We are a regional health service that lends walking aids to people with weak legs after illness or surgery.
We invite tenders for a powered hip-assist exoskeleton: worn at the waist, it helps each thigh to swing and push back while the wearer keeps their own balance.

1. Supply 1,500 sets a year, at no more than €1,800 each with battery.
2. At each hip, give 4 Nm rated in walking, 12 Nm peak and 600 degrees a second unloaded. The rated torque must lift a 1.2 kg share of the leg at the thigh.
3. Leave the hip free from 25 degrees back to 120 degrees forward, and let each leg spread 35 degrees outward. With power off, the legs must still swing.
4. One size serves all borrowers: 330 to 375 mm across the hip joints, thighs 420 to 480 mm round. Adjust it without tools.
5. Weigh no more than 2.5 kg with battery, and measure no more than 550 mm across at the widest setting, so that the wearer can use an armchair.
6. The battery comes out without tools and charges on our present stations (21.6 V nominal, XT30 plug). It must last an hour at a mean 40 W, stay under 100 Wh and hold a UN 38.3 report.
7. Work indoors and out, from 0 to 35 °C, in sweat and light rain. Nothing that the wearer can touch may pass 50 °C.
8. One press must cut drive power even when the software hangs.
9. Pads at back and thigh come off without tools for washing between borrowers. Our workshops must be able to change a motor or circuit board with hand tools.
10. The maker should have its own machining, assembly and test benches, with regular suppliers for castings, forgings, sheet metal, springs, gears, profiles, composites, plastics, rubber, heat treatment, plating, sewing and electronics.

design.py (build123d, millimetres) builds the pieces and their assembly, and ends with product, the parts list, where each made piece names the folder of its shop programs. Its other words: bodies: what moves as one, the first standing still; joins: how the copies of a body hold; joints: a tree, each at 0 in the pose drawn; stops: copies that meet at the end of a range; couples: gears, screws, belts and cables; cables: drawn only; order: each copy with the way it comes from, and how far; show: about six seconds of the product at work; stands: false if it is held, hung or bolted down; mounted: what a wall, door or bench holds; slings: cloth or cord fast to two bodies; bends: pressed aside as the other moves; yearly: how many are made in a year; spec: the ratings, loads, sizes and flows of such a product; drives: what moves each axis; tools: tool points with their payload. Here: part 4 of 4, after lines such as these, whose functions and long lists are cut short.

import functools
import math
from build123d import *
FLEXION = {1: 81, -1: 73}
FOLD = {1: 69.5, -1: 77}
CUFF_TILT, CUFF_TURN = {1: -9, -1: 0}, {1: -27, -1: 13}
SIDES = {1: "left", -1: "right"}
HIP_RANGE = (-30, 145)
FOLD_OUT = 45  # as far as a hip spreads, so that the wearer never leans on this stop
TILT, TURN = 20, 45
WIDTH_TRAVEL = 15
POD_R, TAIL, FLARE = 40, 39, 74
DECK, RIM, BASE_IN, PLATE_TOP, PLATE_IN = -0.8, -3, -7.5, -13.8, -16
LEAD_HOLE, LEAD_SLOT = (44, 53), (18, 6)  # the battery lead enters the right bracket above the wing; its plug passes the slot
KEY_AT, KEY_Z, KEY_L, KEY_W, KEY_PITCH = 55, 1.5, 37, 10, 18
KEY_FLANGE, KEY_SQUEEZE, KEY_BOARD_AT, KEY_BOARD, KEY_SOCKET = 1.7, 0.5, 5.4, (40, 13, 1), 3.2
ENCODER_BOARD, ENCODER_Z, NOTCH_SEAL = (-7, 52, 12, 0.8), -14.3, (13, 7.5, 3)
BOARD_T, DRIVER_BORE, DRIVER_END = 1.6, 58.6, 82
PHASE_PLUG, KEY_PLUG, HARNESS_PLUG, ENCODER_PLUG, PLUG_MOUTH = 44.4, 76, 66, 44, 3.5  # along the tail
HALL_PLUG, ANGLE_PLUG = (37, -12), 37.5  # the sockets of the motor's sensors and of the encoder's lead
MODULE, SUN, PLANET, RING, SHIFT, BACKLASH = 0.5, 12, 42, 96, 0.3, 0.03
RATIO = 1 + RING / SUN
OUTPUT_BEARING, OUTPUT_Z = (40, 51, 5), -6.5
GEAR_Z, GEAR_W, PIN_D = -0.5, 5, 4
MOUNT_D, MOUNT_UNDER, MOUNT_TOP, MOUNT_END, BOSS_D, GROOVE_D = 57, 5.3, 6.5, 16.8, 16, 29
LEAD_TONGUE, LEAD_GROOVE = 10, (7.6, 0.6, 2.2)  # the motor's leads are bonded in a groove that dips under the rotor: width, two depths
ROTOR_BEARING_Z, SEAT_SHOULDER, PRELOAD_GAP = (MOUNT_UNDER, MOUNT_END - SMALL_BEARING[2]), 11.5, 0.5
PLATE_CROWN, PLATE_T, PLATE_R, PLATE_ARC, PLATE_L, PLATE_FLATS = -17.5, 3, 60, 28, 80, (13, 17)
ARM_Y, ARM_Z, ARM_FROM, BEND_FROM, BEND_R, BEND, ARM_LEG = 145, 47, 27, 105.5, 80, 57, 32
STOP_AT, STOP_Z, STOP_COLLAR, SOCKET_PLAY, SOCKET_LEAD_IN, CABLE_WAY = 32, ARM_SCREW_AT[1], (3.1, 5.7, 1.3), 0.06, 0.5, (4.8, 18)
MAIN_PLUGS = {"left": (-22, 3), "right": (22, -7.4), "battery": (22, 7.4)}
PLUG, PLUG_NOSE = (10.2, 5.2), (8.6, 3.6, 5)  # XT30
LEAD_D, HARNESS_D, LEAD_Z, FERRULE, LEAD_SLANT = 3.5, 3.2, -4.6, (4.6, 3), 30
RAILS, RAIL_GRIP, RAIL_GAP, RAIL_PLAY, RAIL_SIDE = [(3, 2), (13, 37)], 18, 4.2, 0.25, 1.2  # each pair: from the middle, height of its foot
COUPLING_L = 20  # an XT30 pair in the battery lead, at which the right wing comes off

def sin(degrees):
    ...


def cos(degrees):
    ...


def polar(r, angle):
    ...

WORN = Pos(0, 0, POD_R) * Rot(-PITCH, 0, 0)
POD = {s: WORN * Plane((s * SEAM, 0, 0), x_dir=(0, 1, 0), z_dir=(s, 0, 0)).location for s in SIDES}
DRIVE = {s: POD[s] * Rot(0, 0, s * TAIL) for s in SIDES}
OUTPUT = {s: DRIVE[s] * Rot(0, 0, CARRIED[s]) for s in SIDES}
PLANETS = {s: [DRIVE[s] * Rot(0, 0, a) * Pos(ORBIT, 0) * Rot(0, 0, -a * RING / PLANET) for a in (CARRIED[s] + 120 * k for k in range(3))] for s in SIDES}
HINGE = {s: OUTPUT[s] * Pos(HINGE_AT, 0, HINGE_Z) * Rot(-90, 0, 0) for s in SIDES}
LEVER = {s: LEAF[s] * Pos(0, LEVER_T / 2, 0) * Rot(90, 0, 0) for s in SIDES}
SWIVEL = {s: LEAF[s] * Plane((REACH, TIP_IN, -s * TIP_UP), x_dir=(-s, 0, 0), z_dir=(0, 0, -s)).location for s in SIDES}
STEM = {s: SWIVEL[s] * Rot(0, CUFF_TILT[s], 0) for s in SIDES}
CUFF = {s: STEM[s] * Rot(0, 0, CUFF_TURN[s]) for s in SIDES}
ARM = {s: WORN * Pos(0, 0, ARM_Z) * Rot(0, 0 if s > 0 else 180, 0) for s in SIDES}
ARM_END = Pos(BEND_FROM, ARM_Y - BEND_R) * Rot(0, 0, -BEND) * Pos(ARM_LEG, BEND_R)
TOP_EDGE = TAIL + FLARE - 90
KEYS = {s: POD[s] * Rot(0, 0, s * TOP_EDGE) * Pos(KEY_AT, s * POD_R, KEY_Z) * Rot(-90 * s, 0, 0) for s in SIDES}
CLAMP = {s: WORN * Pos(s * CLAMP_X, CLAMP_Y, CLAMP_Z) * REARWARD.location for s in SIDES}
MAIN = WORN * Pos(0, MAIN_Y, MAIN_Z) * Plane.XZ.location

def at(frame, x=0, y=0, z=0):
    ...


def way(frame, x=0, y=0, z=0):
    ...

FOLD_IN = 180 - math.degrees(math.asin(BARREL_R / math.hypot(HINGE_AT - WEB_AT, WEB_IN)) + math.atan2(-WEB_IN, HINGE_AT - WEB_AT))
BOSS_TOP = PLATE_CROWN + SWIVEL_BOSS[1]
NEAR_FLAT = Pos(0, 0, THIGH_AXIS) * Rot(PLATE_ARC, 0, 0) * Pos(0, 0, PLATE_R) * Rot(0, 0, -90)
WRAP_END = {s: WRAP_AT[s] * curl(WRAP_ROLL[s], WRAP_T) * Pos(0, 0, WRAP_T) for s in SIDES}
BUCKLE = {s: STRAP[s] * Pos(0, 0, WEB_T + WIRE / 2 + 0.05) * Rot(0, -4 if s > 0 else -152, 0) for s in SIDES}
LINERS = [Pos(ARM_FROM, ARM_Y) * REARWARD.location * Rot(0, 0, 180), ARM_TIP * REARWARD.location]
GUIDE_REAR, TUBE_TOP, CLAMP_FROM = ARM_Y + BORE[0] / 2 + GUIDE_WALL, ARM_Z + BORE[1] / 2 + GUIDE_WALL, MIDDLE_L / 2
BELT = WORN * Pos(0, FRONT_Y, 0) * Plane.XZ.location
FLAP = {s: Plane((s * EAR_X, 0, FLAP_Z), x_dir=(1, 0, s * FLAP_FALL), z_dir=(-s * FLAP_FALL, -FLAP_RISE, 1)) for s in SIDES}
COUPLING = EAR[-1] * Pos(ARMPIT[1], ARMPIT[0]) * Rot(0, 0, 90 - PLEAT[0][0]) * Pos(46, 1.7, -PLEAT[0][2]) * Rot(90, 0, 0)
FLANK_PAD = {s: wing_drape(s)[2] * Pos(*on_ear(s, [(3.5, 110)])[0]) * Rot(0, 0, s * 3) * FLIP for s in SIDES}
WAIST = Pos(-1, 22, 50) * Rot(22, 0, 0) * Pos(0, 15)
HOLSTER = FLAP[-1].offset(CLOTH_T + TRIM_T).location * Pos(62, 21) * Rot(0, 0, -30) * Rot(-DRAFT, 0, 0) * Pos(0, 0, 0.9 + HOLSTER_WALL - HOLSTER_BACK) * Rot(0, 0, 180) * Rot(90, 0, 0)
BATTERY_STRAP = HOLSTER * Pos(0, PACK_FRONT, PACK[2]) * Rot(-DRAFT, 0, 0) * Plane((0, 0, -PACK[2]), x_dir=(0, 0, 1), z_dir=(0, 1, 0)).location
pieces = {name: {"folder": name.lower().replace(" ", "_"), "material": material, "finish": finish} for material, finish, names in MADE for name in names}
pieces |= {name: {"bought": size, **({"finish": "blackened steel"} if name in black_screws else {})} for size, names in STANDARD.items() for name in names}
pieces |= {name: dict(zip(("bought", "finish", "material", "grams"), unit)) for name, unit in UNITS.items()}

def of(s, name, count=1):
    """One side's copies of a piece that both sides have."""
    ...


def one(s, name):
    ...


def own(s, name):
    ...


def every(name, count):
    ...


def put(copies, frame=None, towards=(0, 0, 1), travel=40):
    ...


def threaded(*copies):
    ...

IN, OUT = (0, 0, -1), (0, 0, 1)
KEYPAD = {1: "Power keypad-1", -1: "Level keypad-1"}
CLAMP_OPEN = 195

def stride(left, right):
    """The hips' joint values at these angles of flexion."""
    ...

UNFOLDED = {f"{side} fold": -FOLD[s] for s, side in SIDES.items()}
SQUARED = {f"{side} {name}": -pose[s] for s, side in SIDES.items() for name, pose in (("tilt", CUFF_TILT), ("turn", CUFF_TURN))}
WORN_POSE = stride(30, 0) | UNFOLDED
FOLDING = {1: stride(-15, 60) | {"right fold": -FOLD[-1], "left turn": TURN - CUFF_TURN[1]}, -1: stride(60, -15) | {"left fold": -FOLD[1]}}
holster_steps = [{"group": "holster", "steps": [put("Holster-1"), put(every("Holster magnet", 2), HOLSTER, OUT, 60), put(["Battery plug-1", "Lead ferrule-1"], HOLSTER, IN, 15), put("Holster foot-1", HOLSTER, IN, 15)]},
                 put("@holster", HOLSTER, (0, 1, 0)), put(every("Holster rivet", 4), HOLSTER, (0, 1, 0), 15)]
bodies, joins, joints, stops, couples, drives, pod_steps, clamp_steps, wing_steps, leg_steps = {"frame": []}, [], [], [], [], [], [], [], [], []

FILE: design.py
for s, side in SIDES.items():
    pod, thigh, lever, cuff = f"{side} pod", f"{side} knuckle", f"{side} lever", f"{side} cuff"
    base, bracket, wing, anchor, wrap, strap = (own(s, n) for n in ("pod base", "hip bracket", "wing", "strap anchor", "thigh wrap", "thigh strap"))
    trims = [own(s, n) for n in ("wrap binding", "inner reflector", "outer reflector")]
    outer_rings, inner_rings = of(s, "Rotor bearing outer ring", 2), of(s, "Rotor bearing inner ring", 2)
    planets, planet_outers, planet_inners = (of(s, n, 3) for n in ("Planet", "Planet bearing outer ring", "Planet bearing inner ring"))
    bodies |= {
        f"{side} clamp": of(s, "Clamp lever"),
        pod: [base, bracket, wing, KEYPAD[s], *outer_rings, *(own(s, n) for n in ("key board", "pod cover", "pod gasket", "wing binding", "wing patch", "belt band", "band binding", "rear binding", "waist strap")),
              *(one(s, n) for n in ("Frame arm", "Stop collar", "Stop screw", "Thermal pad", "Notch seal", "Driver board", "Encoder board", "Output bearing outer ring", "Ring gear", "Motor mount", "Stator")),
              *(one(s, n) for n in ("Ear stiffener", "Ear foam", "Ear pad", "Hip foam", "Hip mesh", "Hip binding", "Flank foam", "Flank mesh", "Flank binding", "Bar tack")),
              *(c for n, k in (("Arm liner", 2), ("Arm screw", 2), ("Driver board screw", 3), ("Cover screw", 4), ("Bracket screw", 4), ("Bracket dowel", 2), ("Buffer", 2), ("Drive screw", 6),
                               ("Ear washer", 3), ("Ear screw", 3)) for c in of(s, n, k))],
        f"{side} rotor": [*inner_rings, *(one(s, n) for n in ("Rotor hub", "Magnet ring", "Sun shaft", "Sun washer"))],
        thigh: [*(one(s, n) for n in ("Carrier", "Knuckle", "Output bearing inner ring", "Hinge pin", "Encoder magnet")), *of(s, "Planet pin", 3), *planet_inners, *of(s, "Hub screw", 6), *of(s, "Hub dowel", 2)],
        **{f"{side} planet {k + 1}": list(pair) for k, pair in enumerate(zip(planets, planet_outers))},
        lever: [own(s, "thigh lever"), *(one(s, n) for n in ("Hinge leaf", "Swivel cap")),
                *(c for n, k in (("Hinge bush", 2), ("Lever bridge", 2), ("Bridge screw", 4), ("Lever screw", 2), ("Cap screw", 4)) for c in of(s, n, k))],
        f"{side} trunnion": [*(one(s, n) for n in ("Trunnion", "Swivel pin", "Wave washer", "Swivel washer", "Swivel screw")), *of(s, "Stop pin", 2)],
        cuff: [anchor, wrap, strap, own(s, "strap tail"), *trims, *(one(s, n) for n in ("Thigh plate", "Plate magnet", "Thigh pad", "Pad binding", "Strap keeper", "Strap slide", "Buckle loop", "Buckle grip", "Grip magnet", "Pull tab", "Tab rivet"))],
    }
    joins += [[a, b, how] for how, pairs in {
        "press": [(one(s, "Sun shaft"), one(s, "Rotor hub")), (one(s, "Hinge pin"), one(s, "Knuckle")), *((c, one(s, "Trunnion")) for c in of(s, "Stop pin", 2) + of(s, "Swivel pin")),
                  *((c, one(s, "Motor mount")) for c in outer_rings), *zip(planet_outers, planets),
                  *((c, one(s, "Carrier")) for c in of(s, "Planet pin", 3) + of(s, "Hub dowel", 2)), *((c, base) for c in of(s, "Bracket dowel", 2)),
                  *((c, one(s, "Hinge leaf")) for c in of(s, "Hinge bush", 2)), (one(s, "Grip magnet"), one(s, "Buckle grip"))],
        # The encoder board and its seal lie on adhesive tape, and the thigh pad peels off on hook-and-loop tape
        "glue": [(one(s, "Stator"), one(s, "Motor mount")), (one(s, "Magnet ring"), one(s, "Rotor hub")), (one(s, "Encoder magnet"), one(s, "Carrier")), (one(s, "Notch seal"), one(s, "Encoder board")),
                 (one(s, "Encoder board"), bracket), (one(s, "Hip foam"), one(s, "Hip mesh")), (one(s, "Thigh pad"), one(s, "Thigh plate")), *((c, bracket) for c in of(s, "Buffer", 2)),
                 (one(s, "Thermal pad"), base), *((c, one(s, "Sun shaft")) for c in inner_rings), (one(s, "Plate magnet"), one(s, "Thigh plate")),
                 (one(s, "Ear pad"), one(s, "Ear foam")), (one(s, "Flank foam"), one(s, "Flank mesh"))],
        "sew": [*((own(s, n), wing) for n in ("belt band", "wing binding", "wing patch", "waist strap")), *((own(s, n), own(s, "belt band")) for n in ("band binding", "rear binding")),
                *((one(s, n), wing) for n in ("Ear stiffener", "Hip mesh", "Hip binding", "Flank mesh", "Flank binding", "Bar tack")), (own(s, "belt band"), "Belt-1"), (one(s, "Pad binding"), one(s, "Thigh pad")),
                *((c, wrap) for c in (anchor, strap, *trims)), (own(s, "strap tail"), strap), (one(s, "Ear foam"), one(s, "Ear stiffener"))],
        # Webbing that passes round a bar and is closed by a seam, a slide or a rivet
        "tie": [(anchor, one(s, "Thigh plate")), (anchor, one(s, "Strap keeper")), (strap, one(s, "Buckle loop")), (strap, one(s, "Strap slide")), (one(s, "Pull tab"), one(s, "Buckle grip"))],
        "clamp": [(one(s, "Buckle grip"), one(s, "Buckle loop"))],  # the grip clips on; its lips aren't drawn
    }.items() for a, b in pairs]
    joints += [
        {"name": f"{side} clamp", "type": "hinge", "on": "frame", "moves": f"{side} clamp", "at": at(CLAMP[s]), "axis": [1, 0, 0], "range": [0, CLAMP_OPEN], "holds_by": [one(s, "Clamp lever"), one(s, "Clamp saddle")]},
        {"name": f"{side} width", "type": "slide", "on": "frame", "moves": pod, "at": at(ARM[s], STOP_AT, ARM_Y), "axis": [s, 0, 0], "range": [-WIDTH_TRAVEL, WIDTH_TRAVEL],
         "after": {f"{side} clamp": CLAMP_OPEN, **WORN_POSE}, "holds_by": ["Rear guide-1", one(s, "Frame arm")]},
        {"name": f"{side} hip", "type": "hinge", "on": pod, "moves": thigh, "at": at(POD[s], 0, 0, OUTPUT_Z), "axis": [-1, 0, 0], "range": [a - FLEXION[s] for a in HIP_RANGE]},
        {"name": f"{side} rotor", "type": "hinge", "on": pod, "moves": f"{side} rotor", "at": at(POD[s], 0, 0, ROTOR_BEARING_Z[1]), "axis": [-1, 0, 0]},
        *({"name": f"{side} planet {k + 1}", "type": "hinge", "on": thigh, "moves": f"{side} planet {k + 1}", "at": at(p, 0, 0, GEAR_Z + GEAR_W / 2), "axis": [-1, 0, 0]} for k, p in enumerate(PLANETS[s])),
        # The side hinge runs free on its bushes, since the thigh moves it at every stride; laid down, the levers rest on their cuffs
        {"name": f"{side} fold", "type": "hinge", "on": thigh, "moves": lever, "at": at(HINGE[s]), "axis": way(HINGE[s], *OUT), "range": [-FOLD_OUT - FOLD[s], round(FOLD_IN - FOLD[s], 1)], "after": FOLDING[s],
         "holds_by": "load"},
        # The cuff rocks loosely on its captive pin, so that it lies flat on the thigh
        {"name": f"{side} tilt", "type": "hinge", "on": lever, "moves": f"{side} trunnion", "at": at(SWIVEL[s]), "axis": way(SWIVEL[s], 0, 1, 0), "range": [-TILT - CUFF_TILT[s], TILT - CUFF_TILT[s]], "after": WORN_POSE,
         "slack": True},
        {"name": f"{side} turn", "type": "hinge", "on": f"{side} trunnion", "moves": cuff, "at": at(STEM[s], 0, 0, BOSS_TOP), "axis": way(STEM[s], *OUT), "range": [-TURN - CUFF_TURN[s], TURN - CUFF_TURN[s]],
         "after": WORN_POSE, "holds_by": [one(s, "Wave washer"), one(s, "Thigh plate")]},
    ]
    for name, between in (("width", [one(s, "Stop collar"), "Rear guide-1"]), ("fold", [one(s, "Hinge leaf"), one(s, "Knuckle")]),
                          ("tilt", [one(s, "Trunnion"), own(s, "thigh lever")]), ("turn", [of(s, "Stop pin", 2)[0], one(s, "Thigh plate")])):
        stops += [{"joint": j["name"], "at": end, "between": between} for j in joints if j["name"] == f"{side} {name}" for end in j["range"]]
    couples += [{"follows": f"{side} planet {k + 1}", "drive": f"{side} hip", "ratio": -RING / PLANET, "between": [c, one(s, "Ring gear")]} for k, c in enumerate(of(s, "Planet", 3))]
    couples += [{"follows": f"{side} rotor", "drive": f"{side} hip", "ratio": RATIO, "between": [one(s, "Sun shaft"), of(s, "Planet", 3)[0]]}]
    # A pod sheds 0.35 W/K at rest and 0.5 in walking, when strides that crest at the rated torque cost 7.5 W, or 15 K. Held without a pause that torque costs 12.5 W,
    # and brings the metal from 25 C to CASE_LIMIT in ten minutes; the driver board's temperature switch then folds it back. Cloth and foam, 11 mm in all, lie between that metal and the hip
    drives += [{"joint": f"{side} hip", "by": [one(s, "Stator"), one(s, "Magnet ring")], "rated": 4, "peak": 12, "speed": 600, "brake": False}]

    d, swivel, stem, leaf = DRIVE[s], SWIVEL[s], STEM[s], LEVER[s]
    pod_steps += [{"group": f"{side} pod", "steps": [
        put(base), put([one(s, "Output bearing outer ring"), one(s, "Output bearing inner ring")], d, OUT, 15),
        {"group": f"{side} carrier", "steps": [
            put(one(s, "Carrier")), put(of(s, "Hub dowel", 2), d, IN), put(one(s, "Encoder magnet"), d, IN),
            *(step for k, planet_ in enumerate(planets) for step in (
                {"group": f"{side} planet {k + 1}", "steps": [put(planet_), put([planet_outers[k], planet_inners[k]], d)]}, put(f"@{side} planet {k + 1}", d))),
            put(of(s, "Planet pin", 3), d)]},
        put(f"@{side} carrier", d), put(one(s, "Ring gear"), d), put(own(s, "pod gasket"), d), put(one(s, "Thermal pad"), d), put(one(s, "Driver board"), d), put(of(s, "Driver board screw", 3), d),
        {"group": f"{side} motor", "steps": [
            put(one(s, "Motor mount")), put([outer_rings[0], inner_rings[0]], d, IN), put([outer_rings[1], inner_rings[1]], d), put(one(s, "Stator"), d),
            put(one(s, "Sun shaft"), d, IN), put(one(s, "Sun washer"), d),
            {"group": f"{side} rotor", "steps": [put(one(s, "Rotor hub")), put(one(s, "Magnet ring"), d, IN)]}, put(f"@{side} rotor", d)]},
        put(f"@{side} motor", d), put(of(s, "Drive screw", 6), d, IN),
        put(own(s, "key board"), d), {"group": f"{side} keypad", "steps": [put(KEYPAD[s]), *[put("Light pipe-1", KEYS[s], OUT, 10)] * (s > 0)]},
        put(f"@{side} keypad", d), put(own(s, "pod cover"), d), put(of(s, "Cover screw", 4), d, IN),
        put(one(s, "Knuckle"), d, IN), put(of(s, "Hub screw", 6), d, IN), put(of(s, "Bracket dowel", 2), d, IN),
        # The leads are drawn through arm and bracket, the liners shut them off from the screws, and they are plugged through the base's windows as the bracket closes
        {"group": f"{side} bracket", "steps": [
            put(bracket), put(one(s, "Encoder board"), d), put(one(s, "Notch seal"), d), put(of(s, "Buffer", 2), d), *[put("Grommet-1", d)] * (s < 0),
            {"group": f"{side} arm", "steps": [put(one(s, "Frame arm")), *(put(c, ARM[s] * place, (-1, 0, 0), 20) for c, place in zip(of(s, "Arm liner", 2), LINERS))]},
            put(f"@{side} arm", ARM[s] * ARM_END, (-1, 0, 0)), put(of(s, "Arm screw", 2), ARM[s] * ARM_END, (0, 1, 0), 20)]},
        put(f"@{side} bracket", d, IN), put(of(s, "Bracket screw", 4), d, IN)]},
        put(f"@{side} pod", WORN, (s, 0, 0), 70), *(put(one(s, n), WORN, (0, -1, 0), 15) for n in ("Stop collar", "Stop screw"))]
    clamp_steps += [put(one(s, "Clamp saddle"), CLAMP[s]),
                    {"group": f"{side} clamp", "steps": [put(one(s, "Clamp lever")), put(one(s, "Clamp barrel"), WORN, (s, 0, 0), 20)]},
                    put(f"@{side} clamp", CLAMP[s]), put(one(s, "Clamp screw"), CLAMP[s], IN)]
    flap = FLAP[s].location
    wing_steps += [{"group": f"{side} wing", "steps": [
        put(own(s, "belt band")), put(own(s, "band binding"), WORN, (-s, -1, 0), 10), put(own(s, "rear binding"), WORN, (s, 1, 0), 10), put(wing, WORN, (0, -1, 0), 40),
        *(put(own(s, n), flap, OUT, 10) for n in ("wing binding", "wing patch")), put(one(s, "Ear stiffener"), WORN, (0, 0, -1), 70),
        put(one(s, "Bar tack"), flap, OUT, 10), *(put(one(s, n), FLANK_PAD[s], OUT, 15) for n in ("Flank foam", "Flank mesh", "Flank binding")),
        *([put("Wing reflector-1", flap, OUT, 10)] if s > 0 else holster_steps), *(put(one(s, n), flap, IN, 25) for n in ("Hip foam", "Hip mesh", "Hip binding"))]},
        {"put": [f"@{side} wing"], "path": [way(WORN, -4.3 * s), way(WORN, 0, -6), way(WORN, -15 * s, -15)]},
        put(of(s, "Ear washer", 3), d, IN, 10), put(of(s, "Ear screw", 3), d, IN, 10),
        # The ear's flap is folded down over its screws last; its seam is made with the wing's
        {"group": f"{side} ear pad", "steps": [put(one(s, "Ear foam")), put(one(s, "Ear pad"), d, IN, 10)]}, {"put": [f"@{side} ear pad"], "path": [way(WORN, -s), way(WORN, 0, 0, -70)]}]
    leg_steps = [{"group": f"{side} leg", "steps": [
        put(own(s, "thigh lever")),
        {"group": f"{side} stem", "steps": [put(one(s, "Trunnion")), put(of(s, "Stop pin", 2), stem, IN, 10), put(one(s, "Swivel pin"), swivel, (0, 1, 0), 25)]},
        put(f"@{side} stem", swivel), put(one(s, "Swivel cap"), swivel), put(of(s, "Cap screw", 4), swivel, IN, 15),
        {"group": f"{side} plate", "steps": [put(one(s, "Thigh plate")), put(one(s, "Plate magnet"), stem, IN, 15)]},
        put(f"@{side} plate", stem, IN, 15), *(put(one(s, n), stem, IN, 15) for n in ("Wave washer", "Swivel washer", "Swivel screw")),
        {"group": f"{side} pad", "steps": [put(one(s, "Thigh pad")), put(one(s, "Pad binding"), stem)]}, put(f"@{side} pad", stem, IN, 15),
        {"group": f"{side} leaf", "steps": [put(one(s, "Hinge leaf")), put(of(s, "Hinge bush", 2)[0], HINGE[s], OUT, 10), put(of(s, "Hinge bush", 2)[1], HINGE[s], IN, 10)]},
        put(f"@{side} leaf", leaf, IN, 15), put(of(s, "Lever bridge", 2), leaf, OUT, 15), put(of(s, "Bridge screw", 4), leaf, IN, 15), put(of(s, "Lever screw", 2), leaf, OUT, 15)]},
        {"put": [f"@{side} leg"], "path": [way(OUTPUT[s], 20, 0, 0), [0, 0, 150]]}, put(one(s, "Hinge pin"), HINGE[s], (0, 0, -s)),
        {"group": f"{side} wrap", "steps": [
            put(wrap), *threaded(*trims), put(one(s, "Strap slide"), Pos(), OUT, 10),
            {"group": f"{side} buckle", "steps": [put(one(s, "Buckle grip")), *(put(one(s, n), BUCKLE[s], IN) for n in ("Grip magnet", "Buckle loop"))]}, put(f"@{side} buckle", Pos(), OUT, 20),
            *threaded(strap, own(s, "strap tail"), one(s, "Pull tab")), put(one(s, "Tab rivet"), BUCKLE[s])]},
        put(f"@{side} wrap", WRAP_END[s], (1, 0, 0), 150),
        put(one(s, "Strap keeper"), CUFF[s] * NEAR_FLAT, OUT, 10), *threaded(anchor)] + leg_steps

battery = ["Holster-1", "Holster foot-1", *every("Holster rivet", 4), *every("Holster magnet", 2), "Battery plug-1", "Lead ferrule-1", "Lead coupling-1",
           "Battery case-1", *every("Battery magnet", 2), "Battery lid-1", "Battery pack-1", "Battery strap-1", "Strap stud-1"]
bodies["left pod"] += ["Light pipe-1", "Wing reflector-1", "Buckle prong-1", "Buckle socket-1"]  # the closed buckle is on both straps, and goes with the left one
bodies["right pod"] += [*battery, "Grommet-1"]
joins += [[c, "Rear cover-1", "press"] for c in every("Housing insert", 4)]  # knurled and set with heat
joins += [[c, f"{holder}-1", "glue"] for name, holder in (("Holster magnet", "Holster"), ("Battery magnet", "Battery case")) for c in every(name, 2)]
joins += [
    ["Light pipe-1", "Power keypad-1", "press"], ["Grommet-1", "Right hip bracket-1", "glue"], ["Lumbar foam-1", "Lumbar mesh-1", "glue"], ["Lumbar binding-1", "Lumbar mesh-1", "sew"], ["Wing reflector-1", "Left wing-1", "sew"],
    *([f"{name}-1", "Belt-1", "sew"] for name in ("Carry loop", "Belt binding", "Belt stiffener")),
    ["Holster foot-1", "Holster-1", "weld"], ["Battery plug-1", "Holster-1", "glue"], *([a, b, "magnet"] for a, b in zip(every("Battery magnet", 2), every("Holster magnet", 2))),
    ["Battery pack-1", "Battery case-1", "glue"], ["Battery lid-1", "Battery case-1", "weld"], ["Battery strap-1", "Battery case-1", "glue"],
    ["Lumbar foam-1", "Belt-1", "glue"], ["Lead coupling-1", "Right wing-1", "glue"],  # both peel off on hook-and-loop tape
    ["Left waist strap-1", "Buckle prong-1", "tie"],  # each strap runs through a ladder lock of the buckle
    ["Battery plug-1", "Battery pack-1", "press"],  # two sprung contacts, which part when the battery is taken out to be charged
]
order = [
    # Panel, bands, wings and waist straps are sewn into one limp belt before it goes on the frame; its panels are listed one by one
    put("Rear guide-1"), *pod_steps, *wing_steps,
    {"group": "rear cover", "steps": [put("Rear cover-1"), put(every("Housing insert", 4), MAIN), put("Main board-1", MAIN), put(every("Main board screw", 4), MAIN)]},
    put("@rear cover", MAIN, IN, 50), put(every("Housing screw", 4), MAIN, OUT, 15), *clamp_steps, put("Lead coupling-1", COUPLING),
    {"group": "belt", "steps": [put("Belt-1"), put("Belt binding-1", BELT, IN, 10), put("Belt stiffener-1", BELT, OUT, 10), put("Carry loop-1", BELT, (0, 1, 0))]},
    put("@belt", BELT, OUT, 30), *(put(every(n, 4), BELT, OUT, 10) for n in ("Belt bush", "Belt washer", "Belt screw")),
    {"group": "lumbar pad", "steps": [put("Lumbar foam-1"), put("Lumbar mesh-1", BELT, OUT, 45), put("Lumbar binding-1", BELT, OUT, 45)]}, put("@lumbar pad", BELT, OUT, 10),
    put(["Buckle prong-1", "Buckle socket-1"], WAIST, OUT, 60), *threaded("Left waist strap-1", "Right waist strap-1"),
    {"group": "battery", "steps": [put("Battery case-1"), put(every("Battery magnet", 2), HOLSTER, IN, 10), put("Battery pack-1", HOLSTER, OUT, 80), put("Battery lid-1", HOLSTER, OUT, 15),
                                   *threaded("Battery strap-1"), put("Strap stud-1", BATTERY_STRAP)]},
    {"put": ["@battery"], "path": [way(HOLSTER, 0, 0, RAIL_GRIP + 2), way(HOLSTER, 0, 60, 0)]}, *leg_steps,
]


def via(body, frame, point, heading, s=1):
    """A point on a cable's way; s mirrors a point of the left pod into the right one."""
    return [body, at(frame, point[0], s * point[1], point[2]), way(frame, heading[0], s * heading[1], heading[2])]


def on_arm(run):
    """The place on the frame arm's centre line at this distance from its inner end."""
    beyond = run - BEND_FROM + ARM_FROM
    angle = min(max(math.degrees(beyond / BEND_R), 0), BEND)
    return Pos(BEND_FROM, ARM_Y - BEND_R) * Rot(0, 0, -angle) * Pos(beyond - math.radians(angle) * BEND_R, BEND_R)


# Between the arm's two liners each lead lies in waves; they hold 17 mm of slack, which is drawn out with the frame. Distance along the arm, height
WAVES = [(198, 0), (176, 0), *((158 - 25.5 * k, 5.8 * (-1) ** k) for k in range(6)), (12.5, 0), (0, 0)]
LANE = 1.85  # in the right arm the battery lead lies this far above the middle, and the harness as far below


def through_arm(s, lane, plug):
    """From the sleeve through the frame arm and the guide's window to a plug of the main board; lane is the height in the arm."""
    pod, (x, y) = f"{SIDES[s]} pod", MAIN_PLUGS[plug]
    return [*(via(pod, ARM[s] * on_arm(run), (0, 0, s * lane + high), (-1, 0, 0)) for run, high in WAVES), via("frame", WORN, (s * 16, ARM_Y, ARM_Z + lane), (-s, 0, 0)),
            via("frame", WORN, (0, GUIDE_REAR - 1, ARM_Z + lane * 2), (-s, 0.5, 0)), via("frame", MAIN, (x + s * PLUG_MOUTH, y, BOARD_T + 2), (-s, 0, 0))]


def lead(d, *points):
    return {"d": d, "finish": "black rubber", "through": list(points)}


# Supply: battery 21.6 V (25.2 V full), 20 A cells -> XT30 -> battery lead with an XT30 coupling, two 0.5 mm2 wires a pole on contacts of 6.5 A -> main board: 12 A fuse, TVS, main switch.
# Motor rail, 21.6 V, 6 A a side behind a 6.3 A fuse: harness (0.5 mm2 a pole, CAN pair, key line, enable line) -> driver board -> phase lead -> stator, 8 A peak.
# Logic rails, 3.3 V, 0.3 A: a step-down on each board, behind the main switch, feeds radio and inertial sensor, or controller, Hall sensors and thermistor (sensor lead), temperature switch,
# hip encoder (encoder lead), and keys and lamp (key lead). Every board is varnished against sweat and rain.
# The power key is the stop button: a latch of its own, without the processor, drops the enable line of both drivers and opens the main switch. The drives have no brakes.
# Harnesses and battery lead are in braided sleeving; the four leads inside a pod are flat, and d is their thickness.
# The encoder's lead lies in a loop of 90 mm, so that the bracket comes off far enough to unplug it
SERVICE_LOOP = [((66, 0, -11.5), (1, 0, 0)), ((70, -4, -11.5), (0, -1, 0)), ((58, -11, -11), (-1, -0.6, 0)), ((44, -21, -10.5), (-1, -0.2, 0)), ((ANGLE_PLUG, -12, -10), (0, 1, 0)), ((ANGLE_PLUG, -5, -9.3), (0, 1, 0))]
in_groove, under_rotor = MOUNT_TOP - LEAD_GROOVE[1] + 0.55, [(27.2, MOUNT_TOP - LEAD_GROOVE[1] + 0.55), (33, MOUNT_TOP - LEAD_GROOVE[2] + 0.55)]
cables = []
for s, side in SIDES.items():
    pod, d, lane = f"{side} pod", DRIVE[s], 0 if s > 0 else -LANE
    cables += [
        lead(HARNESS_D, via(pod, d, (HARNESS_PLUG + PLUG_MOUTH, 2 * s, -2), (1, -0.2, 0), s), *through_arm(s, lane, side)),
        lead(1, via(pod, d, (22, 1.5, in_groove), (1, 0, 0)), *(via(pod, d, (x, 1.5, z), (1, 0, 0)) for x, z in under_rotor), via(pod, d, (PHASE_PLUG - PLUG_MOUTH, 1.5, BOARD_T + 1), (1, 0, -0.2))),
        lead(0.6, via(pod, d, (22, -2.4, in_groove), (1, 0, 0)), *(via(pod, d, (x, -2.4, z), (1, 0, 0)) for x, z in under_rotor), via(pod, d, (HALL_PLUG[0], -6, 8), (0, -1, 0.5)), via(pod, d, (*HALL_PLUG, BOARD_T + 4.3), IN)),
        lead(1, via(pod, d, (ENCODER_PLUG + 2.5, 0, ENCODER_Z + 2.3), (1, 0, 0)), *(via(pod, d, p, heading, s) for p, heading in SERVICE_LOOP), via(pod, d, (ANGLE_PLUG, 0, -4.3), OUT)),
        lead(1, via(pod, POD[s] * Rot(0, 0, s * TOP_EDGE), (KEY_AT, POD_R - KEY_BOARD_AT - KEY_BOARD[2] - 4.3, KEY_Z + KEY_SOCKET), (0, -1, 0.3), s),
             via(pod, d, (KEY_PLUG - 5, 3, 9), (1, -0.4, 0), s), via(pod, d, (KEY_PLUG, 0, BOARD_T + 4.3), IN)),
    ]
on_coupling = lambda x: via("right pod", COUPLING, (x, 0, PLUG[1] / 2), (1, 0, 0))
cables += [
    lead(LEAD_D, via("right pod", HOLSTER, (PLUG[0] / 2, 0, LEAD_Z), (1, 0, 0)), via("right pod", HOLSTER, (38, 0, LEAD_Z), (1, 0, 0)), via("right pod", Pos(), (-166, 30, 106), (0, -1, -0.6)),
         via("right pod", Pos(), (-160, 0, 89), (0.2, -1, -0.5)), via("right pod", Pos(), (-170, -12, 82), (-1, 0, 0)), on_coupling(-COUPLING_L / 2)),
    lead(LEAD_D, on_coupling(COUPLING_L / 2), via("right pod", POD[-1], (*LEAD_HOLE, (PLATE_IN + ENCODER_Z) / 2), (*polar(cos(LEAD_SLANT), TOP_EDGE), sin(LEAD_SLANT)), -1),
         via("right pod", POD[-1], (56, 52.5, -9.8), (1, -0.4, 0.3), -1), via("right pod", POD[-1], (68, ARM_Z + LANE, -6.4), (1, 0, 0), -1), *through_arm(-1, LANE, "battery")),
]

# Each band is fast to the lumbar panel and to its wing, and folds as the frame is drawn in
slings = [[own(s, "belt band"), "frame", f"{side} pod"] for s, side in SIDES.items()]
# Cloth that gives way as the frame is drawn in or out, and as a cuff swings
bends = [[c, own(s, n)] for s in SIDES for n in ("band binding", "rear binding") for c in ("Belt-1", "Belt binding-1")]
bends += [[own(s, "rear binding"), c] for s in SIDES for c in ("Rear cover-1", "Rear guide-1")]
bends += [[c, "Buckle socket-1"] for c in ("Right wing-1", "Right wing binding-1", "Right waist strap-1")]
bends += [["Right waist strap-1", c] for c in ("Left wing-1", "Left wing binding-1", "Left waist strap-1")]
bends += [[own(1, n), c] for n in ("strap anchor", "thigh wrap", "wrap binding", "inner reflector") for c in ("Right thigh lever-1", "Hinge leaf-2", "Holster-1", *of(-1, "Lever bridge", 2), *of(-1, "Bridge screw", 4), *of(-1, "Lever screw", 2))]
bends += [[own(-1, n), c] for n in ("strap anchor", "thigh wrap", "wrap binding", "outer reflector") for c in ("Right thigh lever-1", "Left wing-1", "Left wing binding-1", "Wing reflector-1", "Buckle prong-1", "Buckle socket-1")]

product = {
    "name": "Hip-assist exoskeleton",
    "yearly": 1500,
    "pieces": pieces,
    "bodies": bodies,
    "joins": joins,
    "joints": joints,
    "stops": stops,
    "couples": couples,
    "drives": drives,
    "tools": [{"on": one(s, "Thigh plate"), "at": at(CUFF[s], 0, 0, PLATE_CROWN - PLATE_T), "payload_kg": 1.2} for s in SIDES],
    "slings": slings,
    "bends": bends,
    "cables": cables,
    "order": order,
    "show": [
        {"move": {"left hip": 50, "left fold": -35}, "seconds": 0.6},
        {"move": {"left fold": -FOLD[1]}, "seconds": 0.4},
        {"move": {"right hip": 25, "right fold": -30}, "seconds": 0.4},
        {"move": UNFOLDED, "seconds": 0.4},
        {"move": stride(50, -18) | SQUARED, "seconds": 0.9},
        *({"move": stride(*step), "seconds": 0.65} for step in ((-18, 50), (50, -18), (-18, 50), (90, -10), (-10, 90))),
        {"move": stride(0, 0), "seconds": 0.5},
    ],
    "stands": False,
    "mounted": ["Belt-1"],  # the wearer's waist carries it by the lumbar panel and both wings
    "spec": {"grams": 2460, "volts": 21.6, "watts": 40, "loads": [{"on": one(s, "Thigh plate"), "newtons": 38, "way": way(CUFF[s], *OUT), "at": at(CUFF[s], 0, 0, PLATE_CROWN - PLATE_T)} for s in SIDES]},
}
